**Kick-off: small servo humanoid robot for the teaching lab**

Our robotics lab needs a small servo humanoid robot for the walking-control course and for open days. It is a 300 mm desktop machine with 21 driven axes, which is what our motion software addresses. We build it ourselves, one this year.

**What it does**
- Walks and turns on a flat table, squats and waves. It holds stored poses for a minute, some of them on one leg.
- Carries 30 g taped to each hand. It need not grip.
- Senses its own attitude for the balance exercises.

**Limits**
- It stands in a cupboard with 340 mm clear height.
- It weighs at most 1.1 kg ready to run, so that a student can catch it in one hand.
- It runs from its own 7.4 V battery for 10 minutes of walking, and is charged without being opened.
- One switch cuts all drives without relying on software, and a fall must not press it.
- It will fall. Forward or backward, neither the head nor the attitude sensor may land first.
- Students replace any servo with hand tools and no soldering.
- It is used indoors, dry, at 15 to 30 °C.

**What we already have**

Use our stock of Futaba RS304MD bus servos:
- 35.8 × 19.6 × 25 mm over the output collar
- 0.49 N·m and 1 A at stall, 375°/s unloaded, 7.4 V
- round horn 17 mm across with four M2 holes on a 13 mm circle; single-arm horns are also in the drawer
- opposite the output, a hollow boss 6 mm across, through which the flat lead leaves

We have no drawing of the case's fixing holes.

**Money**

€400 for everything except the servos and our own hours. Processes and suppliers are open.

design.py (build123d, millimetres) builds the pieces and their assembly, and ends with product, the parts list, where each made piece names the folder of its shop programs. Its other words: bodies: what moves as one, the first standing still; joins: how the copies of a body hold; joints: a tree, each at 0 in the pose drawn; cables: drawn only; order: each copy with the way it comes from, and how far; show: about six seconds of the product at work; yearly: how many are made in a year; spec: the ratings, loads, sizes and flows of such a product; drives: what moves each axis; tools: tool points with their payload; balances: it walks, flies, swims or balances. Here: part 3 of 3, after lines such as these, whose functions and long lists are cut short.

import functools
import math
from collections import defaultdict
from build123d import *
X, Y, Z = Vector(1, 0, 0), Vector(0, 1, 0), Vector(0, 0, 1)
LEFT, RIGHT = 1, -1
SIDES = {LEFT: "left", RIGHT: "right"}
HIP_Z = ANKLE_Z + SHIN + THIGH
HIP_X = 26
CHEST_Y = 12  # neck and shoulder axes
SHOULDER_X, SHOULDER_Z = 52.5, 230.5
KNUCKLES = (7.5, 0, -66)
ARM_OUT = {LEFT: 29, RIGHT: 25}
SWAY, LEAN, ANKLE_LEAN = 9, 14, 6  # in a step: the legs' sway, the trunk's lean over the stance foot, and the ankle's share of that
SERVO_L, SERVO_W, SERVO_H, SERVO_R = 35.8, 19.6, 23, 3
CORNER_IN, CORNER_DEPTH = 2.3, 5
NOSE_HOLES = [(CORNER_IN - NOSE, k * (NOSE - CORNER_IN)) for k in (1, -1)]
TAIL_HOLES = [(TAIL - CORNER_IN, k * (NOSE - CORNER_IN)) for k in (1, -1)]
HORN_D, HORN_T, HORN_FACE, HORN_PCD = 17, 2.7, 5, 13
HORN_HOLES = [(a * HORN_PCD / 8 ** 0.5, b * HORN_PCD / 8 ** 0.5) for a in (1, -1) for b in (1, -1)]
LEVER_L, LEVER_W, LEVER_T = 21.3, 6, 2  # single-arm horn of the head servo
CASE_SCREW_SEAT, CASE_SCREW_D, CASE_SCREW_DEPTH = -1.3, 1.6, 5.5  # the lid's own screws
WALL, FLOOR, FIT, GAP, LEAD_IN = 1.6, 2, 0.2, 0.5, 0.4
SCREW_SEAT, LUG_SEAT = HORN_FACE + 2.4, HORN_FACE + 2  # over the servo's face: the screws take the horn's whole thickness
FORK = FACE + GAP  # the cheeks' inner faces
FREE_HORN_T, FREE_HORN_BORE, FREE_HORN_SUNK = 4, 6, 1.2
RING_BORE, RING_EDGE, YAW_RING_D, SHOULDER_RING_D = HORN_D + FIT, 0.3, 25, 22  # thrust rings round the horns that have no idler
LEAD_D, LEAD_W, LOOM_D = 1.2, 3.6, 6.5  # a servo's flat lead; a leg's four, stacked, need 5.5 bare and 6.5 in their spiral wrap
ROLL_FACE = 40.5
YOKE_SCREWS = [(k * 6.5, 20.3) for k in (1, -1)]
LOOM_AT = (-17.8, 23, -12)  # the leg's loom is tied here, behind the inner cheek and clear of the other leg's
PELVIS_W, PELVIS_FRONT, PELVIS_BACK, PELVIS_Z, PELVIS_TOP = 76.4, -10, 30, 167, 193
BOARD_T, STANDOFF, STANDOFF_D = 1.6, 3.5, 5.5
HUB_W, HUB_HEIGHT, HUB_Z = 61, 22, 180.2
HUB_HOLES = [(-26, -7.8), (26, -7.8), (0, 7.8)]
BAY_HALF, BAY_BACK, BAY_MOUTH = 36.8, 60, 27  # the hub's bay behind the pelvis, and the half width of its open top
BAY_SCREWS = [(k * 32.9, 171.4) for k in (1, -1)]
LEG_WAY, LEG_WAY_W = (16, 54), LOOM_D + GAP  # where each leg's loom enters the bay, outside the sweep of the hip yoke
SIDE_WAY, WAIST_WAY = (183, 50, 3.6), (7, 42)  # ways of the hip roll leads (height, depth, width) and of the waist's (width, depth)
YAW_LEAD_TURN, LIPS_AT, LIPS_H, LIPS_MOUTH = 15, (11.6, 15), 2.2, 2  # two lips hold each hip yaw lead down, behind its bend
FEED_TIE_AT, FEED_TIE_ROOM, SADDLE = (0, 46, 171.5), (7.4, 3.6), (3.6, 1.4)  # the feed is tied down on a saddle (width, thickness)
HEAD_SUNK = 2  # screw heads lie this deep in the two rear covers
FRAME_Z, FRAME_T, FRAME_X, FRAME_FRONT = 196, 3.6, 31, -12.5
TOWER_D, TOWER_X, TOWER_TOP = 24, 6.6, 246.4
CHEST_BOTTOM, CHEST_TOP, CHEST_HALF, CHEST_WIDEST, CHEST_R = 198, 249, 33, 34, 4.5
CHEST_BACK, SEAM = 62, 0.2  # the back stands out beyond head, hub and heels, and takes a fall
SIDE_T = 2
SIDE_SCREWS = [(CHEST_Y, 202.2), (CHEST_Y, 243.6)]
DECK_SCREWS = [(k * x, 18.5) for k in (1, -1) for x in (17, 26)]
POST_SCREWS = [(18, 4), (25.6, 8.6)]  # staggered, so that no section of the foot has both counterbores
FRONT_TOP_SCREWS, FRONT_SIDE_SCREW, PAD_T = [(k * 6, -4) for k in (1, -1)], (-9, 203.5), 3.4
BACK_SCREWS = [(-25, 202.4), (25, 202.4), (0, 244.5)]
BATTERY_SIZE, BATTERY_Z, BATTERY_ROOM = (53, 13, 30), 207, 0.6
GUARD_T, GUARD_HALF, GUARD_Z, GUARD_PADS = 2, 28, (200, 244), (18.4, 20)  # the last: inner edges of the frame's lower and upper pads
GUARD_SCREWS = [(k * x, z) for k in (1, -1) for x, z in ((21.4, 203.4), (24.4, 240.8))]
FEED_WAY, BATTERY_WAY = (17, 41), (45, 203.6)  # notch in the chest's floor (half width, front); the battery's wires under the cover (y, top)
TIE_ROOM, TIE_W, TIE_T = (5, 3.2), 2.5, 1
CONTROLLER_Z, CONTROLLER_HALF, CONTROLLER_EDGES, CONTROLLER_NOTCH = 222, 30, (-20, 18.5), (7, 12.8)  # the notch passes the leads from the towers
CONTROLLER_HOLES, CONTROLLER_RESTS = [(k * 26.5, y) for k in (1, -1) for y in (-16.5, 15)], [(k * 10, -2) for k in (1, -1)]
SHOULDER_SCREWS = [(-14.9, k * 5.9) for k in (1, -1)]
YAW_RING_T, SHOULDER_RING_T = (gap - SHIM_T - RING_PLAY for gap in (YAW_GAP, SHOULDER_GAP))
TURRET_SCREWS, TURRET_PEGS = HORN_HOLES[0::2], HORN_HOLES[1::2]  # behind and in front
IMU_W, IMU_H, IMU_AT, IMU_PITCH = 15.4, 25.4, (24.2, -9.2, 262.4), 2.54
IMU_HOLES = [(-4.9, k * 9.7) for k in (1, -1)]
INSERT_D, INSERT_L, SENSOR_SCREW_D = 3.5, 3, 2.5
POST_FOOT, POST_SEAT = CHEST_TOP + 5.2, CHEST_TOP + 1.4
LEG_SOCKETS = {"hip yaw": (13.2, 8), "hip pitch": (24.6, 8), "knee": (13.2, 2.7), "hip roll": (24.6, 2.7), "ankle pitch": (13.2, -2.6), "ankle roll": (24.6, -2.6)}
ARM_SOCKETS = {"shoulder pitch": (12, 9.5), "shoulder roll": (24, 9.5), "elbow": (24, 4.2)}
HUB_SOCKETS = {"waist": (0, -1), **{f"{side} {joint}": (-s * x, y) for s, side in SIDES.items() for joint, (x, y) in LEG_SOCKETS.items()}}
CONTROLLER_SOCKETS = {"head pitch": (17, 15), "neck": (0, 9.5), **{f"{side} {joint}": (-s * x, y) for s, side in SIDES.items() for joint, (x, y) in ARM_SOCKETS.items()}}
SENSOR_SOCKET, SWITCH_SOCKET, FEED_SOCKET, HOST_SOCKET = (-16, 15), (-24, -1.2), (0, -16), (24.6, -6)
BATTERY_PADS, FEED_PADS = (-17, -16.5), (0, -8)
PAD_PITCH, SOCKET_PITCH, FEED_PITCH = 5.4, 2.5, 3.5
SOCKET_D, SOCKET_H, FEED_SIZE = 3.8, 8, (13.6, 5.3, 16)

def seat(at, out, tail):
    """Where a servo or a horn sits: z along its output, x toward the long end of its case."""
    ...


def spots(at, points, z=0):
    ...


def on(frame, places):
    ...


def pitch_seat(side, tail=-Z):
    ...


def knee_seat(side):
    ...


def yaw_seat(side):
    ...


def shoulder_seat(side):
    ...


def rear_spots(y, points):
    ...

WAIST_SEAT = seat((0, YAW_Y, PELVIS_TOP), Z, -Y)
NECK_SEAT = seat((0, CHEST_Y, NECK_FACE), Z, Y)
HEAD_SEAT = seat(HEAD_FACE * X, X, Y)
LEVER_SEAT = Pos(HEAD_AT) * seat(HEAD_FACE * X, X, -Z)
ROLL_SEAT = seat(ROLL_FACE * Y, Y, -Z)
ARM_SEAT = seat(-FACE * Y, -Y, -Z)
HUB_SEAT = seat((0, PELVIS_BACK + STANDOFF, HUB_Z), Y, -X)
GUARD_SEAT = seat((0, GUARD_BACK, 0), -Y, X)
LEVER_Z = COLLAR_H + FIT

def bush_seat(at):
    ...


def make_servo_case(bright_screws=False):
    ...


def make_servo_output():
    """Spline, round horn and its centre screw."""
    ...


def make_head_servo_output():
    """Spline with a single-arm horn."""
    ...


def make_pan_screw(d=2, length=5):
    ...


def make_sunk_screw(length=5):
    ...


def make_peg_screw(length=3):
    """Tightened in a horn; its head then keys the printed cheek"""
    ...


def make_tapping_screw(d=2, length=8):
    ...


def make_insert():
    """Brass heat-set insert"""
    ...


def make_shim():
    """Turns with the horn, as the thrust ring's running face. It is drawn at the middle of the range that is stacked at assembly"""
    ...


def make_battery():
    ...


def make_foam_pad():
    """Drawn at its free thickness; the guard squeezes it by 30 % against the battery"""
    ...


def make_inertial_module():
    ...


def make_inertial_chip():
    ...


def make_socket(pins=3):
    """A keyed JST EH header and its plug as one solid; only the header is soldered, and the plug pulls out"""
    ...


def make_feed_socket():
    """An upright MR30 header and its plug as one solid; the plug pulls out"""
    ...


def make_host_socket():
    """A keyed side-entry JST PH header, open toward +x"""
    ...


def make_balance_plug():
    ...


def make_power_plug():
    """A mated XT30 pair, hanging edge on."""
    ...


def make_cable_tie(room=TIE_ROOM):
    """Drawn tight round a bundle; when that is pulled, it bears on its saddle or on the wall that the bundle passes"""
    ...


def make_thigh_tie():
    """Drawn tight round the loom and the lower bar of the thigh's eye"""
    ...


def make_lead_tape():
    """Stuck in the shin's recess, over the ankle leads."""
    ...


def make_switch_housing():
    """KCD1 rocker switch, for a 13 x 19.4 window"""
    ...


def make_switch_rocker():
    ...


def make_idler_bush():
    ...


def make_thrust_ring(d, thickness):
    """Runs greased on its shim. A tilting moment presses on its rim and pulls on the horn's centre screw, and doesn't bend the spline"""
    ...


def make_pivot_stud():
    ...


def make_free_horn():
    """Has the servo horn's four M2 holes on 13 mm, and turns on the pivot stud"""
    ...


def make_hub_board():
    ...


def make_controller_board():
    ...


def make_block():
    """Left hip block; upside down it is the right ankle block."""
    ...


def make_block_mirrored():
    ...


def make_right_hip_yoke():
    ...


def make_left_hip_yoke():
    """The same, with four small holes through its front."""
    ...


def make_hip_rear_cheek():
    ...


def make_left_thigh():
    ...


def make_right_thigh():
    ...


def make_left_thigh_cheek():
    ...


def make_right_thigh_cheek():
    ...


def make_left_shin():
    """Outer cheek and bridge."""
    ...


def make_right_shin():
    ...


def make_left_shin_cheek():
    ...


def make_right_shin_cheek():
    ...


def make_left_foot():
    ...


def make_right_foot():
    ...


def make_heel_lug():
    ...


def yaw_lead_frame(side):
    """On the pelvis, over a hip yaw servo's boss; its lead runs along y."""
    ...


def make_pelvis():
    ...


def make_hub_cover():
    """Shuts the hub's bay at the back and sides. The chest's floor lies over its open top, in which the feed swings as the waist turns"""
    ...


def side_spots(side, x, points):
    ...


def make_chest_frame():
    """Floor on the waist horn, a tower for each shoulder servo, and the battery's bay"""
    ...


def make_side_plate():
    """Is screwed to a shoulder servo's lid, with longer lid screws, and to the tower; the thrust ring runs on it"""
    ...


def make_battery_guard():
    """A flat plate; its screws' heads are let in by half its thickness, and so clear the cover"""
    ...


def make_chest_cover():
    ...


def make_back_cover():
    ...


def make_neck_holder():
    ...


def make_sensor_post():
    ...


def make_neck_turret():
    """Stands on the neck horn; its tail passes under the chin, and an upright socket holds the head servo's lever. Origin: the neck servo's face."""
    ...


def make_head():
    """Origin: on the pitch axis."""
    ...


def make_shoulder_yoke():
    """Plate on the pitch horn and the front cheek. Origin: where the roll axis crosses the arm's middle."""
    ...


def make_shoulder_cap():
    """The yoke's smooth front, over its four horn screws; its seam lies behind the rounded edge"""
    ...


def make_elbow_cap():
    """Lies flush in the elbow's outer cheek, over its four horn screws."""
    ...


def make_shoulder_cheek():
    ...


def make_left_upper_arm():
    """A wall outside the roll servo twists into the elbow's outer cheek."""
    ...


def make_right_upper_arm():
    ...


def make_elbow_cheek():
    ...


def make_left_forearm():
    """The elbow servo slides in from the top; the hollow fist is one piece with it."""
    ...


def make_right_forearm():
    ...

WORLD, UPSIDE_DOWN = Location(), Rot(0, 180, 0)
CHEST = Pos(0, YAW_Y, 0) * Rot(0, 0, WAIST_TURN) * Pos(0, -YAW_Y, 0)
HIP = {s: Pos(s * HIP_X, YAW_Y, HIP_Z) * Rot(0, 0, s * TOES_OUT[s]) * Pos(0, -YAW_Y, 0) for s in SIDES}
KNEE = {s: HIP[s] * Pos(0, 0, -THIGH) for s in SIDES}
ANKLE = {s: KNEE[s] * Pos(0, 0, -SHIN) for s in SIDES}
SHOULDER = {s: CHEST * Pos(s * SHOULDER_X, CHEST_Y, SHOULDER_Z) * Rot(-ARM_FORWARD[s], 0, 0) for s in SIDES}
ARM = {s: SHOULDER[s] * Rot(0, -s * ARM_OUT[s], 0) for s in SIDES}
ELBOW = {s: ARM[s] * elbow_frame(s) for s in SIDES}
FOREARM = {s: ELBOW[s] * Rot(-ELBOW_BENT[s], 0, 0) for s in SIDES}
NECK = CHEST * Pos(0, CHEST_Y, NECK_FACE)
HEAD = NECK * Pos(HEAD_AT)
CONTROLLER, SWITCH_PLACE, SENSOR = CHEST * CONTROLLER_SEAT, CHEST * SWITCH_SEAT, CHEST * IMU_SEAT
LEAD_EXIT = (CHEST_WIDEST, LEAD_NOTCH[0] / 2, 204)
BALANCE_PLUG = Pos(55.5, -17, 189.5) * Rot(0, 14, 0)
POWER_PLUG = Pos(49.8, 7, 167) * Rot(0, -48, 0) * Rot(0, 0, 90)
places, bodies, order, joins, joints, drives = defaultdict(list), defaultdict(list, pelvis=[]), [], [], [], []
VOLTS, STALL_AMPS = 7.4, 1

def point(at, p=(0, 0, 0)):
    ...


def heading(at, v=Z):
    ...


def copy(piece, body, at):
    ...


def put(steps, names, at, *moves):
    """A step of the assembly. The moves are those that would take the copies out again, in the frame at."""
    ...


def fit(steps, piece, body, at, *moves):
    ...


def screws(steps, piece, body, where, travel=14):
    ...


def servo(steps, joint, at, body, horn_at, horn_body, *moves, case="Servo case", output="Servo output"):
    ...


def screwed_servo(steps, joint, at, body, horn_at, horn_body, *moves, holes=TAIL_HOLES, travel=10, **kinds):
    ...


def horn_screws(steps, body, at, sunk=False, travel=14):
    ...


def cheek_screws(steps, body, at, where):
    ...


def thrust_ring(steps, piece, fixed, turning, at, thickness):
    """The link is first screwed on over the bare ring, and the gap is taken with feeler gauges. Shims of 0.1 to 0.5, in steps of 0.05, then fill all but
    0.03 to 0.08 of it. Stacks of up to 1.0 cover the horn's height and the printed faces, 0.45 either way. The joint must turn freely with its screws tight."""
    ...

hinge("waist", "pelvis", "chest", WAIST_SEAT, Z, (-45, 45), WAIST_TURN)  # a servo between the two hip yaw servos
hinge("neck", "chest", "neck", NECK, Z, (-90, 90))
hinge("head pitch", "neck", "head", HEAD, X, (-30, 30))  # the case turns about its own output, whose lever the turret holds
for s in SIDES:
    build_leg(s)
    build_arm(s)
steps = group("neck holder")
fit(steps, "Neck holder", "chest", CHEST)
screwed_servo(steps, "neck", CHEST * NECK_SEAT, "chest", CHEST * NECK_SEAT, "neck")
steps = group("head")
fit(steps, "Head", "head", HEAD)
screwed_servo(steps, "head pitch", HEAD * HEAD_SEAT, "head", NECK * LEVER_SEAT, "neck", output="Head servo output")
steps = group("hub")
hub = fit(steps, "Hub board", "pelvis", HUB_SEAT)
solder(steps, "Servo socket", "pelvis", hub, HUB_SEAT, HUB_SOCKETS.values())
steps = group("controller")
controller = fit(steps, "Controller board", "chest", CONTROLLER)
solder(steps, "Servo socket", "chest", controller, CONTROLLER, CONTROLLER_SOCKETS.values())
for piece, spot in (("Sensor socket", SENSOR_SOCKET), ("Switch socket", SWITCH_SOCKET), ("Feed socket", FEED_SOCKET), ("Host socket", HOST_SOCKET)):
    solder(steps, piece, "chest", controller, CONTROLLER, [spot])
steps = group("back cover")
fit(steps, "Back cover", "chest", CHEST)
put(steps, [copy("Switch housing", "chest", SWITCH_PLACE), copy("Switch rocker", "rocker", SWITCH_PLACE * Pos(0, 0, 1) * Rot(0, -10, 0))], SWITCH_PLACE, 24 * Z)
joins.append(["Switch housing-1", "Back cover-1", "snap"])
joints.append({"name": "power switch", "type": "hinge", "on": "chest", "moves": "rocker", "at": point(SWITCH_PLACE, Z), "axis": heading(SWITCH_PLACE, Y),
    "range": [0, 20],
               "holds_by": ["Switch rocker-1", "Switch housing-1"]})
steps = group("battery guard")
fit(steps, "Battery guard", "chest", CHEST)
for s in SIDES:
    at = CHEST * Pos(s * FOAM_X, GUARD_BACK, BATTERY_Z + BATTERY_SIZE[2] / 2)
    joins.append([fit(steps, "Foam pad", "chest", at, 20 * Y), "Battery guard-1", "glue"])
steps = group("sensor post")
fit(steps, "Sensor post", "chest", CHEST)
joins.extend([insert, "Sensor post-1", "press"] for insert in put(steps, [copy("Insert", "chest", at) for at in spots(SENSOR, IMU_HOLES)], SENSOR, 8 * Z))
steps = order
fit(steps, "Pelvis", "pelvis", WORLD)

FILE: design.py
screwed_servo(steps, "waist", WAIST_SEAT, "pelvis", CHEST * WAIST_SEAT, "chest")
for s, side in SIDES.items():
    yoke, horn = f"{side} hip yoke", HIP[s] * Pos(-s * HIP_X, 0, -HIP_Z) * yaw_seat(s)
    screwed_servo(steps, f"{side} hip yaw", yaw_seat(s), "pelvis", horn, yoke)
    thrust_ring(steps, "Yaw ring", "pelvis", yoke, yaw_seat(s), YAW_RING_T)
    fit(steps, f"{side.title()} hip yoke", yoke, HIP[s], -20 * Z)
    horn_screws(steps, yoke, horn, sunk=True)
for s, side in SIDES.items():
    yoke = f"{side} hip yoke"
    put(steps, [f"@{side} leg"], HIP[s], 6 * Y, -40 * Z)
    fit(steps, "Hip rear cheek", yoke, HIP[s], 16 * Y)
    horn_screws(steps, yoke, HIP[s] * ROLL_SEAT)
    cheek_screws(steps, yoke, HIP[s], rear_spots(ROLL_FACE + GAP, YOKE_SCREWS))
put(steps, ["@hub"], HUB_SEAT, 2 * Z, 30 * Y)
screws(steps, "Short screw", "pelvis", spots(HUB_SEAT, HUB_HOLES, BOARD_T), 30)
for s, side in SIDES.items():  # the legs' and the waist's leads are plugged in; each loom is wrapped, and tied at both ends of its loop
    x, y, z = LOOM_AT
    on_eye = HIP[s] * seat((s * x, y + TIE_W / 2, z), -Y, -X)
    steps.append({"put": [copy("Thigh tie", f"{side} thigh", on_eye)], "in_place": "tied"})
    steps.append({"put": [copy("Cable tie", "pelvis", Pos(s * LEG_WAY[0], LEG_WAY[1], PELVIS_Z + WALL) * Rot(0, 0, -90 * s))], "in_place": "tied"})
steps.append({"put": [copy("Feed tie", "pelvis", seat(Vector(FEED_TIE_AT) + TIE_W * Y, -Y, X))], "in_place": "tied"})
thrust_ring(steps, "Yaw ring", "pelvis", "chest", WAIST_SEAT, YAW_RING_T)
fit(steps, "Chest frame", "chest", CHEST, 20 * Z)
horn_screws(steps, "chest", CHEST * WAIST_SEAT, sunk=True, travel=56)

for s, side in SIDES.items():
    yoke, at = f"{side} shoulder", SHOULDER[s] * Rot(0, 90 - 90 * s, 0)
    horn = at * seat((FRAME_X - SHOULDER_X) * X, X, -Z)
    case = CHEST * shoulder_seat(s)
    servo(steps, f"{side} shoulder pitch", case, "chest", horn, yoke, case="Arm servo case")
    fit(steps, "Side plate", "chest", CHEST * Pos(0, CHEST_Y, 0) * Rot(0, 0, 90 - 90 * s) * Pos(0, -CHEST_Y, 0), 12 * X)
    screws(steps, "Short screw", "chest", on(CHEST, side_spots(s, FRAME_X + SIDE_T - 0.6, SIDE_SCREWS)))
    screws(steps, "Lid screw", "chest", spots(case, TAIL_HOLES, SIDE_T))
    thrust_ring(steps, "Shoulder ring", "chest", yoke, case * Pos(0, 0, SIDE_T), SHOULDER_RING_T)
    fit(steps, f"{side.title()} shoulder yoke", yoke, at, 12 * X)
    horn_screws(steps, yoke, horn, sunk=True, travel=34)
put(steps, ["@neck holder"], CHEST, 20 * Z)
screws(steps, "Short screw", "chest", spots(CHEST * Pos(0, 0, TOWER_TOP + WALL), DECK_SCREWS), 30)
screws(steps, "Peg screw", "neck", spots(NECK, TURRET_PEGS, HORN_FACE))
fit(steps, "Neck turret", "neck", NECK, 12 * Z)
screws(steps, "Horn screw", "neck", spots(NECK, TURRET_SCREWS, SCREW_SEAT))
put(steps, ["@head"], HEAD, 26 * Z)
screws(steps, "Short screw", "neck", [NECK * LEVER_SEAT * Pos(LEVER_L, 0, LEVER_Z + LEVER_T)])
put(steps, ["@controller"], CONTROLLER, 14 * Z, 4 * Y, 24 * Z)  # over the back cover's posts
screws(steps, "Short screw", "chest", spots(CONTROLLER, CONTROLLER_HOLES, BOARD_T), 40)
BATTERY_TIE = CHEST * seat((FRAME_X + 0.4, BATTERY_WAY[0], FRAME_Z + FRAME_T + TIE_ROOM[1] / 2 + 1), -X, -Y)
steps.append({"put": [copy("Battery tie", "chest", BATTERY_TIE)], "in_place": "tied"})
fit(steps, "Battery", "chest", CHEST * Pos(0, -SEAM - BATTERY_SIZE[1] / 2, BATTERY_Z), -20 * Y)
put(steps, ["@battery guard"], CHEST, -30 * Y)
screws(steps, "Short screw", "chest", spots(CHEST * GUARD_SEAT, GUARD_SCREWS, GUARD_T / 2))
for name, at in (("Balance plug", BALANCE_PLUG), ("Power plug", POWER_PLUG)):
    fit(steps, name, name.lower(), at, -60 * Y)
    joints.append({"name": f"{name.lower()} lead", "type": "ball", "on": "chest", "moves": name.lower(), "at": point(CHEST, LEAD_EXIT),
                   "axis": [0, 0, 1], "slack": True})
fit(steps, "Chest cover", "chest", CHEST, -30 * Y)
screws(steps, "Short screw", "chest", spots(CHEST * Pos(0, 0, TOWER_TOP + WALL), FRONT_TOP_SCREWS), 60)
for s in SIDES:
    screws(steps, "Short screw", "chest", on(CHEST, side_spots(s, CHEST_HALF - PAD_T + WALL, [FRONT_SIDE_SCREW])), 40)
put(steps, ["@sensor post"], CHEST, 50 * Z)
screws(steps, "Cheek screw", "chest", spots(CHEST * Pos(0, 0, POST_SEAT), POST_SCREWS), 55)
put(steps, [copy("Inertial module", "chest", SENSOR), copy("Inertial chip", "chest", SENSOR * Pos(-0.6, 0, BOARD_T))], SENSOR, 16 * Z)
screws(steps, "Sensor screw", "chest", spots(SENSOR, IMU_HOLES, BOARD_T), 18)
for s, side in SIDES.items():
    yoke = f"{side} shoulder"
    put(steps, [f"@{side} arm"], SHOULDER[s], 9 * Y, 40 * s * X)
    horn_screws(steps, yoke, SHOULDER[s] * ARM_SEAT, sunk=True)
    cap = fit(steps, f"{side.title()} shoulder cap", yoke, SHOULDER[s] * Rot(0, 90 - 90 * s, 0), -12 * Y)
    joins.append([cap, f"{side.title()} shoulder yoke-1", "glue"])
    fit(steps, "Idler bush", yoke, bush_seat(SHOULDER[s] * ARM_SEAT), 30 * Z)
    fit(steps, f"{side.title()} shoulder cheek", yoke, SHOULDER[s] * Rot(0, 90 - 90 * s, 0), 30 * Y)
    cheek_screws(steps, yoke, SHOULDER[s] * Rot(0, 90 - 90 * s, 0), rear_spots(FORK, SHOULDER_SCREWS))
# Both boards are still open: arms, head, inertial module and feed are plugged in, the switch last, and then the two rear covers go on.
fit(steps, "Hub cover", "pelvis", WORLD, 36 * Y)
screws(steps, "Short screw", "pelvis", rear_spots(BAY_BACK - HEAD_SUNK, BAY_SCREWS), 20)
put(steps, ["@back cover"], CHEST, 45 * Y)
screws(steps, "Short screw", "chest", on(CHEST, rear_spots(CHEST_BACK - HEAD_SUNK, BACK_SCREWS)), 20)

# ---------------------------------------------------------------- wiring
# Battery rail: 2S pack, 7.4 V (8.4 V full), 800 mAh, 28 A -> XT30 plug -> 1 mm2 silicone wires -> controller J1 -> 15 A blade fuse -> 60 A MOSFET ->
# servo rail. The power switch is the stop: it holds the MOSFET's gate down, so opening it, or a broken wire, cuts every drive without the firmware.
# Servo rail: 7.4 V, 3 A walking, 10 A in ordinary peaks, 21 A if all 21 servos stall at 1 A each. Pack, wires, MOSFET and copper are sized for 21 A.
# XT30 and MR30 bear 15 A for good and 30 A for a minute; the fuse passes the ordinary peaks, and opens on a lasting overload or a short.
# Each servo holds its own driver and potentiometer, and has no brake. A divider lets the firmware relax the servos at 6.6 V.
# Logic rail: 3.3 V, 40 mA, from the controller's regulator, for the microcontroller, the bus buffer and the inertial module (I2C, sensor socket).
# Controller, eight 3 A sockets: neck, head pitch, and each shoulder pitch, shoulder roll and elbow. Its host socket (serial commands, trim, SWD)
# opens through the right side of the closed back cover.
# Hub, fed by the MR30 plug (13 A at stall), thirteen 3 A sockets: the waist and the six servos of each leg.
# Nothing is spliced: every servo's lead is made to length on the bench, and runs whole to a keyed plug of its own.
cables = []
BRAID_D, WIRE_D, THIN_D = 3, 2.2, 1
# Each leg's loom hangs in a free loop behind the hip, 129 long from tie to tie. The hip's worst pose, yaw 30 out with pitch 90, takes up 108 of that.
LOOP_R, LOOP_DROP, LOOP_RETURN = 21, 62, 68  # its radius, and the angles of its first and last bend
CLIMB_R, LEAD_R, YAW_LEAD_DROP = 6, 4.2, 63  # bends of the bare stack at the thigh's tie, and of a hip yaw lead over its boss
STACK = {"hip pitch": 1.5, "knee": 0.5, "ankle pitch": -0.5, "ankle roll": -1.5}  # each lead's place in the loom, in thicknesses over its middle
RED, DARK, PALE, GREEN, ORANGE = "#b5352a plastic", "#17171a plastic", "#d9dde2 plastic", "#2f8a6c plastic", "#d9703a plastic"


def cable(d, finish, *runs, side=LEFT):
    """runs: (link, its frame, points ...). The cable passes smoothly through the points; three more numbers in a point fix its heading there."""
    way = [(body, Vector(point(at, (side * p[0], *p[1:3]))), p[3:] and Vector(heading(at, (side * p[3], *p[4:])))) for body, at, *points in runs for p in points]
    legs = [b[1] - a[1] for a, b in zip(way, way[1:])]
    ahead = [legs[0], *(a * b.length ** 2 + b * a.length ** 2 for a, b in zip(legs, legs[1:])), legs[-1]]
    through = [[body, list(p), [round(c, 3) for c in (fixed or v).normalized()]] for (body, p, fixed), v in zip(way, ahead)]
    cables.append({"d": d, "finish": finish, "through": through})


def arcs(start, rise, *bends, k=0):
    """Points and headings in a fore-and-aft plane, from start at the angle rise through bends of (radius, degrees), for the lead at place k of a stack."""
    (x, y, z), rise = start, math.radians(rise)
    way = [(y, z, rise)]
    for radius, turn in bends:
        count = math.ceil(abs(turn) / 31)
        step = math.radians(turn) / count
        for _ in range(count):
            chord = 2 * radius * abs(math.sin(step / 2))
            y, z, rise = y + chord * math.cos(rise + step / 2), z + chord * math.sin(rise + step / 2), rise + step
            way.append((y, z, rise))
    return [(x, y - k * LEAD_D * math.sin(a), z + k * LEAD_D * math.cos(a), 0, math.cos(a), math.sin(a)) for y, z, a in way]


def hip_loop(s, k=0):
    """From the thigh's tie back beside the hip block, round behind it, and up through the floor of the hub's bay."""
    bends = (LOOP_R, -LOOP_DROP), (LOOP_R, LOOP_DROP + 90 + LOOP_RETURN), (LOOP_R, -LOOP_RETURN)
    flat, floor = arcs(LOOM_AT, 0, *bends, k=k), PELVIS_Z + WALL
    x, y, z = point(HIP[s].inverse(), (s * LEG_WAY[0], LEG_WAY[1], floor))
    aside = Vector(s * x, y, z) - Vector(arcs(LOOM_AT, 0, *bends)[-1][:3])
    count = len(flat) - 3  # over so many steps it moves across, from the thigh's plane to the way's
    length, points = count * math.dist(flat[0][:3], flat[1][:3]), []
    for i, spot in enumerate(flat[:-1]):
        t = min(i / count, 1)
        points.append((*(Vector(spot[:3]) + aside * t * t * (3 - 2 * t)), *(Vector(spot[3:]) + aside * 6 * t * (1 - t) / length)))
    return [(f"{SIDES[s]} thigh", HIP[s], points[0]), (f"{SIDES[s]} hip", HIP[s], *points[1:4]), (f"{SIDES[s]} hip yoke", HIP[s], *points[4:7]),
            ("pelvis", HIP[s], *points[7:]), ("pelvis", Pos(0, -k * LEAD_D, floor), (*LEG_WAY, 0, *Z), (*LEG_WAY, TIE_W + GAP, *Z))]


def plugged(body, board, spot, height=SOCKET_H):
    """The last run of a cable, square into a plug or a pad."""
    return body, board * Pos(*spot, BOARD_T + height), (0, 0, 0.7), (0, 0, -0.3)


def to_hub(joint):
    return plugged("pelvis", HUB_SEAT, HUB_SOCKETS[joint])


def to_controller(joint):
    return plugged("chest", CONTROLLER, CONTROLLER_SOCKETS[joint])


def pin(spot, k, pitch):
    return spot[0] + k * pitch, spot[1]


def from_boss(body, at):
    """The first run of a servo's lead, inside its boss."""
    return body, at * Pos(0, 0, -SERVO_H), (0, 0, 0), (0, 0, -2.5)


for s, side in SIDES.items():
    yoke, hip, thigh, shin, ankle, shoulder, upper, fore = (f"{side} {link}" for link in ("hip yoke", "hip", "thigh", "shin", "ankle", "shoulder",
        "upper arm", "forearm"))
    # Three leads cross the knee beside its axis, flat and side by side over the shin's cheek. Behind the thigh they are stacked with the fourth
    x, y, z = LOOM_AT
    wrapped = y - TIE_W
    climb = (x, wrapped - CLIMB_R, z - CLIMB_R)
    cable(LOOM_D, DARK, (thigh, HIP[s], (x, wrapped, z)), *hip_loop(s), side=s)  # spiral wrap, which unwinds when a servo is changed
    sleeved = (thigh, HIP[s], (-24, -1, -14), (-23.8, -1.6, -24), (-21.6, -0.6, -32.6), (-18, 3.6, -38))
    cable(WIRE_D, DARK, sleeved, side=s)  # flat heat-shrink sleeve on the hip pitch lead
    starts = {
        "ankle roll": [from_boss(ankle, ANKLE[s] * ROLL_SEAT),
                       (ankle, ANKLE[s], (-1.4, 12.1, 0), (-5, 10.7, 0), (-9, 11.6, 0), (-11.9, 16, 0), (-11.8, 26, 0), (-14, 31.5, 0), (-19, 37, 3), (-21.5, 41, 12)),
                       (shin, ANKLE[s], (-21.5, 32, 21), (-21, 17, 19), (-19.4, 7.5, 21), (-18.4, 4.7, 28), (-18.4, 4.7, 42))],
        "ankle pitch": [from_boss(ankle, ANKLE[s] * pitch_seat(s)), (shin, ANKLE[s], (-17.2, 0, 1.3), (-18.8, 0.3, 5.5), (-18.4, 1, 28), (-18.4, 1, 42))],
        "knee": [from_boss(thigh, HIP[s] * knee_seat(s)),
                 (shin, KNEE[s], (-17, -1, -0.8), (-19.2, -5, -3.8), *arcs((-19.4, -9, -9), -115, (LEAD_R, 195)))],
        "hip pitch": [from_boss(hip, HIP[s] * pitch_seat(s)), (thigh, HIP[s], (-18, 0, 0), (-22.4, -0.2, -3.6)), sleeved, (thigh, HIP[s], (-16.8, 9.8, -36.4))],
    }
    for joint, start in starts.items():
        k, (plug_x, plug_z) = STACK[joint], LEG_SOCKETS[joint]
        beside = -k * (LEAD_W + FIT)
        past_knee = [(shin, KNEE[s], (-20.8, 1 + beside, -6)), (thigh, HIP[s], (-20.6, 9.6 + 0.7 * beside, -38))]
        stacked = (thigh, HIP[s], (x, climb[1] - k * LEAD_D, -26), *arcs(climb, 90, (CLIMB_R, -90), k=k))
        in_bay = [("pelvis", WORLD, ((plug_x + LEG_WAY[0]) / 2, LEG_WAY[1] - k * LEAD_D - 1, HUB_Z + plug_z - 5))] * (plug_z > 0)
        cable(LEAD_D, RED, *start, *past_knee * (joint != "hip pitch"), stacked, *hip_loop(s, k), *in_bay, to_hub(f"{side} {joint}"), side=s)
    # Hip roll, in a bow outside the hip, and hip yaw
    bow = {RIGHT: [(yoke, HIP[s], (19.5, 29, 1.5), (26.5, 30, 9)), ("pelvis", WORLD, (55, 33, 166), (51.5, 39, 177), (44, 45.4, 182.4))],
           LEFT: [(yoke, HIP[s], (22, 28, 0), (33, 27, -1.4), (39.2, 29, 3)), ("pelvis", WORLD, (59, 38, 153.4), (46, 43, 166), (42.4, 46, 176), (39.6, 47.4, 181.6))]}[s]
    bow.append(("pelvis", WORLD, (BAY_HALF - 2, 47.8, SIDE_WAY[0])))
    cable(LEAD_D, GREEN, from_boss(hip, HIP[s] * ROLL_SEAT), (hip, HIP[s], (1.4, 12.1, 0), (4.8, 10.7, 0), (8.6, 12, 0), (10.8, 16, 0), (11.2, 21, 0), (14, 26, 0)),
          *bow, ("pelvis", WORLD, (28.8, 48, SIDE_WAY[0], *-X), (25.8, 46.8, SIDE_WAY[0])), to_hub(f"{side} hip roll"), side=s)
    cable(*((BRAID_D, PALE, *bow) if s == RIGHT else (WIRE_D, DARK, bow[0])), side=s)  # a braided sleeve, and a short black one
    over_boss = arcs((0, 0, 1.1), 90, (LEAD_R, -90 - YAW_LEAD_DROP), (LEAD_R, YAW_LEAD_DROP))
    cable(LEAD_D, RED, ("pelvis", yaw_lead_frame(s), (0, 0, -FLOOR), *over_boss, (0, LIPS_AT[1] + 1, over_boss[-1][2], *Y)),
          ("pelvis", WORLD, (20.6, 44.8, 193, *Y), (19.5, 47.9, 192.3), (16.9, 49.2, 190.6), (14.3, 47.9, 188.9), (13.2, 44.8, 188.2, *-Y)), to_hub(f"{side} hip yaw"), side=s)
    # Elbow and shoulder roll run side by side in a bight behind the shoulder, which lets the arm go overhead; shoulder pitch stays inside the chest
    starts = {
        "elbow": [from_boss(fore, FOREARM[s] * pitch_seat(s)), (upper, ELBOW[s], (-17.4, 0.3, 0.5), (-20.4, 3.4, 5), (-20.6, 8, 13))],
        "shoulder roll": [from_boss(upper, ARM[s] * ARM_SEAT), (shoulder, ARM[s], (0, 17.2, -0.7), (-1, 20, -5)), (upper, ARM[s], (-2.5, 20.5, -13))],
    }
    for k, (joint, start) in zip((-1, 0), starts.items()):
        z = SHOULDER_Z + 2 * k
        cable(LEAD_D, RED, *start, (upper, ARM[s], (-4.5 + 1.4 * k, 25, -22 + 2 * k), (-1 + 1.4 * k, 33, -23 + k), (3 + 1.4 * k, 40, -16)),
              ("chest", CHEST, (57, 57, z), (47, 57, z + 3), (40, 49, z + 2), (34, 43, z), (27.4, 41.4, CONTROLLER_Z + ARM_SOCKETS[joint][1])),
              to_controller(f"{side} {joint}"), side=s)
    cable(LEAD_D, RED, from_boss("chest", CHEST * shoulder_seat(s)), ("chest", CHEST, (2.6, 13.4, SHOULDER_Z), (1.4, 18, 232), (2.5, 27, 236.6), (4.4, 36, 238.8),
          (7.4, 41.6, 238), (10.6, 42.8, 234.4), (11.8, 40.6, 232)), to_controller(f"{side} shoulder pitch"), side=s)
# Waist, neck, head and the inertial module
cable(LEAD_D, RED, from_boss("pelvis", WAIST_SEAT), ("pelvis", WORLD, (0, 19.5, 164.6), (0, 24, 163.6), (0.6, 31, 166.4), (2.2, 36.4, 168.4), (2.6, 39, 172),
      (5.2, 42, 175.2), (8.4, 46, 177), (6.2, 50.2, 178.6), (1.6, 49.4, 179.2)), to_hub("waist"))
cable(LEAD_D, RED, from_boss("chest", CHEST * NECK_SEAT), ("chest", CHEST, (0, 13.4, 238.6), (0, 18, 237.4), (0, 28, 238.8), (0, 38, 239.8), (0, 42, 238.4),
      (0, 43, 235), (0, 41, 232.2)), to_controller("neck"))
sleeved = ("chest", CHEST, (-9.5, 46.5, 252), (-13.6, 39, 256), (-18.2, 32.2, 255.4), (-23.2, 30, 249.4))
cable(LEAD_D, DARK, from_boss("head", HEAD * HEAD_SEAT), ("head", HEAD, (-18, 0, -1), (-21.5, 0, -8), (-22, 2, -16)), ("neck", NECK, (-19, 33, -1)),
      ("chest", CHEST, (-7, 55, 264), (-2, 56, 259), (-4, 52.6, 254)),  # a bight behind the neck lets the head turn
      sleeved, ("chest", CHEST, (-24.6, 33.5, 244), (-24.8, 39, 241.4), (-21.6, 42.6, 238.8), (-18, 41, 237.4)), to_controller("head pitch"))
cable(WIRE_D, DARK, sleeved)
cable(LEAD_D, ORANGE, ("chest", SENSOR, (IMU_W / 2 - 1.4, -8, 0.3), (IMU_W / 2 - 1.2, -8, -4)),
      ("chest", CHEST, (32.6, 3, 251), (33, 14, 249.2), (32.8, 23, 248.6), (31.2, 28.5, 245.8), (28.6, 34, 243), (24, 41, 241), (18.4, 41.8, 238)),
      plugged("chest", CONTROLLER, SENSOR_SOCKET))
for k, finish in ((-0.5, RED), (0.5, DARK)):  # battery to plug, plug to controller, and the switch
    y = LEAD_EXIT[1] + WIRE_D * k
    cable(WIRE_D, finish, ("chest", CHEST, (26.3, y, 209.6), (30, y, 206.6), (35, y, 201.6), (41.6 + k, y + 0.6, 192), (44.4 + 2 * k, 3.6 + 4 * k, 178)),
          ("power plug", POWER_PLUG, (5 * k, 0, 2), (5 * k, 0, -0.3)))
    cable(WIRE_D, ORANGE if finish == RED else DARK, ("power plug", POWER_PLUG, (5 * k, 0, -15.7), (5 * k, 0, -17), (7.5 + 2 * k, 0, -24 + 2 * k),
          (17.5 - 2 * k, 1, -20), (23 - 2 * k, 3, -8)),
          ("chest", CHEST, (52, 41 + 2 * k, 180), (48.5, 45 + 2.4 * k, 196), (38, BATTERY_WAY[0] + 2.4 * k, 201.8)),
          ("chest", BATTERY_TIE, (-2.4 * k, 0, 0), (-2.4 * k, 0, TIE_W)), ("chest", CHEST, (20.5 - 4.4 * k, 41.6 + 1.4 * k, 203.6)),
          plugged("chest", CONTROLLER, pin(BATTERY_PADS, k, PAD_PITCH), 0))
    # the switch's wires are soldered to its tabs and sleeved; their loop lets the cover be held aside for the plug
    cable(THIN_D, RED, ("chest", SWITCH_PLACE, (-3.5 - 7 * k, -2, -18), (-3.5 - 7 * k, -3.5, -18)),
          ("chest", CHEST, (4.5 + 4 * k, 42, 214.4), (9, 51 - 2 * k, 212.6), (20, 54 - 2 * k, 214), (25 - 2.5 * k, 47, 219)),
          plugged("chest", CONTROLLER, pin(SWITCH_SOCKET, k, SOCKET_PITCH)))
for k, finish in ((-1, DARK), (0, RED), (1, PALE)):  # the hub's feed, and the battery's balance lead
    cable(WIRE_D, finish, ("pelvis", HUB_SEAT * Pos(*pin(FEED_PADS, k, PAD_PITCH), BOARD_T), (0, 0, -0.3), (0, 0, 1)),
          ("pelvis", Pos(FEED_TIE_AT), (-WIRE_D * k, 0, 0.7), (-WIRE_D * k, TIE_W, 0.7, *Y), (-2 - 2.5 * k, 8.4, 2.5 - 0.4 * k), (-5.1 - 2.7 * k, 10.7, 5.4 - 0.5 * k),
           (-12.3 - 2.7 * k, 9.4, 15)),  # a bow gives the waist its slack over its whole range
          ("chest", CHEST, (-12.7 - 2.5 * k, 56.1, FRAME_Z), (-7.2 - 2.9 * k, 55.3, 202.5 + 0.9 * k), (-2 - 3.6 * k, 51.6, 204.8 + 0.6 * k)),
          plugged("chest", CONTROLLER, pin(FEED_SOCKET, k, FEED_PITCH), FEED_SIZE[2]))
    cable(THIN_D, (DARK, PALE, RED)[k + 1], ("chest", CHEST * Pos(0, LEAD_EXIT[1] + 1.2 * k, 0), (26.3, 0, 212), (30, 0, 208.9), (35, -0.3, 205.8)),
          ("chest", CHEST, (44, -7 + k, 204.4 + 1.2 * k), (53.5 + k, -13.6, 199.6 + k)),
          ("balance plug", BALANCE_PLUG, (2.5 * k, 0, 2.5), (2.5 * k, 0, -0.3)))

WHITE, BLUE, BLACK, MASK = "#e6e6e0 plastic", "#86b4e6 plastic", "#232326 plastic", "#1f6b3a plastic"
SERVO = "Futaba RS304MD bus servo, 7.4 V, 1 A stalled, 0.49 N m, with horn and lead"


def printed(folder, finish):
    return {"folder": folder, "material": "PLA", "finish": finish}


def legs(side, **changes):
    """Both knees bent a little; the named leg bears the weight. changes: angles of the stance and of the swing leg."""
    other = "left" if side == "right" else "right"
    bent = {"hip yaw": 0, "hip roll": 0, "hip pitch": 14, "knee": 28, "ankle pitch": 14, "ankle roll": 0}
    return {f"{leg} {joint}": angle for leg, role in ((side, "stance"), (other, "swing")) for joint, angle in {**bent, **changes.get(role, {})}.items()}


def sway(side):
    """The weight moves over one foot while both soles are down."""
    return legs(side, stance={"hip roll": -SWAY, "ankle roll": SWAY}, swing={"hip roll": SWAY, "ankle roll": -SWAY})


def stride(side):
    """The trunk leans over the stance foot, with that side's arm out, and the other leg lifts."""
    lifted = {"hip yaw": 8, "hip pitch": 45, "knee": 75, "ankle pitch": 30, "ankle roll": 8}
    leaning = {"hip roll": LEAN - ANKLE_LEAN, "ankle roll": ANKLE_LEAN}
    return {**legs(side, stance=leaning, swing=lifted), f"{side} shoulder roll": 90 - ARM_OUT[LEFT if side == "left" else RIGHT]}


def tapped(points, z0, z1, d=2, pitch=0.4):
    return [{"male": False, "d": d, "pitch": pitch, "from": [x, y, z0], "to": [x, y, z1]} for x, y in points]


CASE = {"bought": SERVO, "material": "PA6-GF30", "finish": "#1b1b1e plastic", "grams": 19.8,
    "threads": tapped(NOSE_HOLES + TAIL_HOLES, -SERVO_H, CORNER_DEPTH - SERVO_H)}
OUTPUT = {"bought": SERVO, "material": "acetal (POM)", "finish": "#1b1b1e plastic", "grams": 1.2}
SWITCH = {"bought": "snap-in power switch KCD1-101, on-off, 10 A", "material": "pa66", "finish": "black plastic"}
TIE = {"bought": "cable tie 2.5 x 100", "material": "pa66", "finish": "black plastic", "grams": 0.1}
IMU = "GY-9250 inertial module, 3.3 V, 4 mA"

if __name__ == "__main__":
    def copies(piece, shape):
        return [at * shape for at in places[piece]]

    assembly = Compound(children=[
        *copies("Pelvis", make_pelvis()),  # Pelvis
        *copies("Hub cover", make_hub_cover()),  # Hub cover
        *copies("Chest frame", make_chest_frame()),  # Chest frame
        *copies("Side plate", make_side_plate()),  # Side plate
        *copies("Chest cover", make_chest_cover()),  # Chest cover
        *copies("Back cover", make_back_cover()),  # Back cover
        *copies("Neck holder", make_neck_holder()),  # Neck holder
        *copies("Neck turret", make_neck_turret()),  # Neck turret
        *copies("Head", make_head()),  # Head
        *copies("Sensor post", make_sensor_post()),  # Sensor post
        *copies("Left shoulder yoke", make_shoulder_yoke()),  # Left shoulder yoke
        *copies("Right shoulder yoke", make_shoulder_yoke()),  # Right shoulder yoke
        *copies("Left shoulder cap", make_shoulder_cap()),  # Left shoulder cap
        *copies("Right shoulder cap", make_shoulder_cap()),  # Right shoulder cap
        *copies("Left shoulder cheek", make_shoulder_cheek()),  # Left shoulder cheek
        *copies("Right shoulder cheek", make_shoulder_cheek()),  # Right shoulder cheek
        *copies("Left upper arm", make_left_upper_arm()),  # Left upper arm
        *copies("Right upper arm", make_right_upper_arm()),  # Right upper arm
        *copies("Elbow cheek", make_elbow_cheek()),  # Elbow cheek
        *copies("Elbow cap", make_elbow_cap()),  # Elbow cap
        *copies("Left forearm", make_left_forearm()),  # Left forearm
        *copies("Right forearm", make_right_forearm()),  # Right forearm
        *copies("Left hip yoke", make_left_hip_yoke()),  # Left hip yoke
        *copies("Right hip yoke", make_right_hip_yoke()),  # Right hip yoke
        *copies("Hip rear cheek", make_hip_rear_cheek()),  # Hip rear cheek
        *copies("Left hip block", make_block()),  # Left hip block
        *copies("Right hip block", make_block_mirrored()),  # Right hip block
        *copies("Left thigh", make_left_thigh()),  # Left thigh
        *copies("Right thigh", make_right_thigh()),  # Right thigh
        *copies("Left thigh cheek", make_left_thigh_cheek()),  # Left thigh cheek
        *copies("Right thigh cheek", make_right_thigh_cheek()),  # Right thigh cheek
        *copies("Left shin", make_left_shin()),  # Left shin
        *copies("Right shin", make_right_shin()),  # Right shin
        *copies("Left shin cheek", make_left_shin_cheek()),  # Left shin cheek
        *copies("Right shin cheek", make_right_shin_cheek()),  # Right shin cheek
        *copies("Left ankle block", make_block_mirrored()),  # Left ankle block
        *copies("Right ankle block", make_block()),  # Right ankle block
        *copies("Left foot", make_left_foot()),  # Left foot
        *copies("Right foot", make_right_foot()),  # Right foot
        *copies("Heel lug", make_heel_lug()),  # Heel lug
        *copies("Idler bush", make_idler_bush()),  # Idler bush
        *copies("Yaw ring", make_thrust_ring(YAW_RING_D, YAW_RING_T)),  # Yaw ring
        *copies("Shoulder ring", make_thrust_ring(SHOULDER_RING_D, SHOULDER_RING_T)),  # Shoulder ring
        *copies("Thrust shim", make_shim()),  # Thrust shim
        *copies("Pivot stud", make_pivot_stud()),  # Pivot stud
        *copies("Free horn", make_free_horn()),  # Free horn
        *copies("Battery guard", make_battery_guard()),  # Battery guard
        *copies("Controller board", make_controller_board()),  # Controller board
        *copies("Hub board", make_hub_board()),  # Hub board
        *copies("Servo case", make_servo_case()),  # Servo case
        *copies("Arm servo case", make_servo_case(bright_screws=True)),  # Arm servo case
        *copies("Servo output", make_servo_output()),  # Servo output
        *copies("Head servo output", make_head_servo_output()),  # Head servo output
        *copies("Battery", make_battery()),  # Battery
        *copies("Foam pad", make_foam_pad()),  # Foam pad
        *copies("Balance plug", make_balance_plug()),  # Balance plug
        *copies("Power plug", make_power_plug()),  # Power plug
        *copies("Cable tie", make_cable_tie((LOOM_D, LOOM_D))),  # Cable tie
        *copies("Thigh tie", make_thigh_tie()),  # Thigh tie
        *copies("Battery tie", make_cable_tie()),  # Battery tie
        *copies("Feed tie", make_cable_tie(FEED_TIE_ROOM)),  # Feed tie
        *copies("Lead tape", make_lead_tape()),  # Lead tape
        *copies("Switch housing", make_switch_housing()),  # Switch housing
        *copies("Switch rocker", make_switch_rocker()),  # Switch rocker
        *copies("Inertial module", make_inertial_module()),  # Inertial module
        *copies("Inertial chip", make_inertial_chip()),  # Inertial chip
        *copies("Servo socket", make_socket()),  # Servo socket
        *copies("Sensor socket", make_socket(4)),  # Sensor socket
        *copies("Switch socket", make_socket(2)),  # Switch socket
        *copies("Feed socket", make_feed_socket()),  # Feed socket
        *copies("Host socket", make_host_socket()),  # Host socket
        *copies("Horn screw", make_pan_screw()),  # Horn screw
        *copies("Lug screw", make_pan_screw(2, 6)),  # Lug screw

        *copies("Case screw", make_pan_screw(CASE_SCREW_D, 4)),  # Case screw
        *copies("Lid screw", make_pan_screw(CASE_SCREW_D, 8)),  # Lid screw
        *copies("Countersunk screw", make_sunk_screw()),  # Countersunk screw
        *copies("Servo screw", make_sunk_screw(6)),  # Servo screw
        *copies("Hip peg screw", make_peg_screw(4)),  # Hip peg screw
        *copies("Peg screw", make_peg_screw()),  # Peg screw
        *copies("Cheek screw", make_tapping_screw()),  # Cheek screw
        *copies("Short screw", make_tapping_screw(2, 6)),  # Short screw
        *copies("Sensor screw", make_pan_screw(SENSOR_SCREW_D, 5)),  # Sensor screw
        *copies("Insert", make_insert()),  # Insert
    ])

product = {
    "name": "Printed servo humanoid, 21 axes",
    "yearly": 1,
    "pieces": {
        "Pelvis": printed("pelvis", BLACK),
        "Hub cover": printed("hub_cover", BLACK),
        "Chest frame": printed("chest_frame", BLUE),
        "Side plate": printed("side_plate", WHITE),
        "Chest cover": printed("chest_cover", WHITE),
        "Back cover": printed("back_cover", WHITE),
        "Neck holder": printed("neck_holder", BLUE),
        "Neck turret": printed("neck_turret", WHITE),
        "Head": printed("head", WHITE),
        "Sensor post": printed("sensor_post", WHITE),
        "Left shoulder yoke": printed("shoulder_yoke", BLUE),
        "Right shoulder yoke": printed("shoulder_yoke", WHITE),
        "Left shoulder cap": printed("shoulder_cap", BLUE),
        "Right shoulder cap": printed("shoulder_cap", WHITE),
        "Left shoulder cheek": printed("shoulder_cheek", WHITE),
        "Right shoulder cheek": printed("shoulder_cheek", WHITE),
        "Left upper arm": printed("left_upper_arm", WHITE),
        "Right upper arm": printed("right_upper_arm", WHITE),
        "Elbow cheek": printed("elbow_cheek", WHITE),
        "Elbow cap": printed("elbow_cap", WHITE),
        "Left forearm": printed("left_forearm", WHITE),
        "Right forearm": printed("right_forearm", WHITE),
        "Left hip yoke": printed("left_hip_yoke", BLACK),
        "Right hip yoke": printed("right_hip_yoke", BLACK),
        "Hip rear cheek": printed("hip_rear_cheek", BLACK),
        "Left hip block": printed("block", BLACK),
        "Right hip block": printed("block_mirrored", BLACK),
        "Left thigh": printed("left_thigh", BLACK),
        "Right thigh": printed("right_thigh", BLACK),
        "Left thigh cheek": printed("left_thigh_cheek", BLACK),
        "Right thigh cheek": printed("right_thigh_cheek", BLACK),
        "Left shin": printed("left_shin", WHITE),
        "Right shin": printed("right_shin", BLUE),
        "Left shin cheek": printed("left_shin_cheek", BLACK),
        "Right shin cheek": printed("right_shin_cheek", BLUE),
        "Left ankle block": printed("block_mirrored", WHITE),
        "Right ankle block": printed("block", BLUE),
        "Left foot": printed("left_foot", BLACK),
        "Right foot": printed("right_foot", BLACK),
        "Heel lug": printed("heel_lug", BLACK),
        "Idler bush": {"folder": "idler_bush", "material": "acetal (POM)", "finish": "black plastic"},
        "Yaw ring": {"folder": "yaw_ring", "material": "acetal (POM)", "finish": "black plastic"},
        "Shoulder ring": {"folder": "shoulder_ring", "material": "acetal (POM)", "finish": "white plastic"},
        "Pivot stud": {"folder": "pivot_stud", "material": "brass C360", "finish": "brass"},
        "Free horn": {"folder": "free_horn", "material": "acetal (POM)", "finish": "black plastic", "threads": tapped(HORN_HOLES, 0, FREE_HORN_T)},
        "Battery guard": {"folder": "battery_guard", "material": "aluminium 6061", "finish": "#b9bdc2 paint"},
        "Controller board": {"folder": "controller_board", "material": "FR4", "finish": MASK},
        "Hub board": {"folder": "hub_board", "material": "FR4", "finish": MASK},
        "Servo case": CASE,
        "Arm servo case": {**CASE, "threads": CASE["threads"] + tapped(TAIL_HOLES, CASE_SCREW_SEAT, CASE_SCREW_SEAT - CASE_SCREW_DEPTH, CASE_SCREW_D, 0.35)},
        "Servo output": {**OUTPUT, "threads": tapped(HORN_HOLES, HORN_FACE, HORN_FACE - HORN_T)},
        "Head servo output": OUTPUT,
        "Battery": {"bought": "lithium polymer battery pack 2S, 7.4 V, 800 mAh, 35C (28 A), with protection board and thermistor", "finish": "#3a3f4a plastic",
            "grams": 45},
        "Foam pad": {"bought": "self-adhesive foam strip 2 x 5 x 24", "material": "foam", "finish": "black foam", "grams": 0.02},
        "Balance plug": {"bought": "JST XH 3-pin plug on the battery's balance lead", "material": "pa66", "finish": "white plastic", "grams": 0.3},
        "Power plug": {"bought": "XT30 2-pin plug and socket on the battery's power lead, 15 A lasting, 30 A peak", "material": "pa66",
            "finish": "#c8452c plastic", "grams": 2},
        "Lead tape": {"bought": "self-adhesive cloth tape, 14 wide", "material": "fabric", "finish": "#a08c6a paint", "grams": 0.05},
        "Thrust shim": {"bought": "shim ring 17 x 24 x 0.5, steel, DIN 988", "material": "steel strip, cold rolled", "finish": "steel", "grams": 0.88},
        "Cable tie": TIE,
        "Thigh tie": TIE,
        "Battery tie": TIE,
        "Feed tie": TIE,
        "Switch housing": {**SWITCH, "grams": 3},
        "Switch rocker": {**SWITCH, "grams": 1},
        "Inertial module": {"bought": IMU, "material": "FR4", "finish": "#17386b paint", "grams": 1.9},
        "Inertial chip": {"bought": IMU, "finish": "black plastic", "grams": 0.1},
        "Servo socket": {"bought": "JST EH 3-pin keyed header with plug, 3 A", "material": "pa66", "finish": "white plastic", "grams": 0.4},
        "Sensor socket": {"bought": "JST EH 4-pin keyed header with plug, 3 A", "material": "pa66", "finish": "white plastic", "grams": 0.5},
        "Switch socket": {"bought": "JST EH 2-pin keyed header with plug, 3 A", "material": "pa66", "finish": "white plastic", "grams": 0.3},
        "Feed socket": {"bought": "MR30 3-pin keyed header with plug, 15 A lasting, 30 A peak", "material": "pa66", "finish": "#e0b020 plastic", "grams": 2.6},
        "Host socket": {"bought": "JST PH 6-pin keyed side-entry header, 2 A", "material": "pa66", "finish": "white plastic", "grams": 0.4},
        # Machine screws in horns and cases get a drop of plastic-safe thread locker.
        "Lug screw": {"bought": "ISO7045 M2x6", "finish": "chrome"},
        "Servo screw": {"bought": "ISO10642 M2x6"},
        "Hip peg screw": {"bought": "ISO4762 M2x4"},
        "Horn screw": {"bought": "ISO7045 M2x5", "finish": "chrome"},
        "Case screw": {"bought": "ISO7045 M1.6x4", "finish": "chrome"},
        "Lid screw": {"bought": "ISO7045 M1.6x8", "finish": "chrome"},
        "Countersunk screw": {"bought": "ISO10642 M2x5"},
        "Peg screw": {"bought": "ISO4762 M2x3"},
        "Cheek screw": {"bought": "TAPPING 2x8"},
        "Short screw": {"bought": "TAPPING 2x6"},
        "Sensor screw": {"bought": "ISO7045 M2.5x5", "finish": "chrome"},
        "Insert": {"bought": "INSERT M2.5x3"},
    },
    "bodies": dict(bodies),
    "joins": joins,
    "joints": joints,
    "drives": drives,
    "tools": [{"on": f"{side.title()} forearm-1", "at": point(FOREARM[s], (s * KNUCKLES[0], *KNUCKLES[1:])), "payload_kg": 0.03} for s, side in SIDES.items()],
    "balances": True,
    "cables": cables,
    "order": order,
    "show": [
        {"move": {**sway("left"), "left shoulder roll": 35, "neck": -35, "head pitch": 15}, "seconds": 0.6},
        {"move": {**stride("left"), "waist": -8}, "seconds": 0.7},
        {"move": {**sway("right"), "left shoulder roll": 0, "right shoulder roll": 35, "waist": 0, "neck": 35}, "seconds": 0.9},
        {"move": {**stride("right"), "waist": 8, "head pitch": 0}, "seconds": 0.7},
        {"move": {**legs("right"), "left shoulder roll": 35, "left shoulder pitch": -20, "left elbow": 45, "right shoulder pitch": 125,
                  "right shoulder roll": 10, "right elbow": 40, "waist": 0, "neck": -20, "head pitch": -20}, "seconds": 1},
        {"move": {"right shoulder roll": 50, "right elbow": -15, **dict.fromkeys(legs("right"), 0)}, "seconds": 0.5},
        {"move": {"right shoulder roll": 10, "right elbow": 50}, "seconds": 0.5},
        {"move": {drive["joint"]: 0 for drive in drives}, "seconds": 1.2},
    ],
    "spec": {"grams": 850, "volts": VOLTS},
}
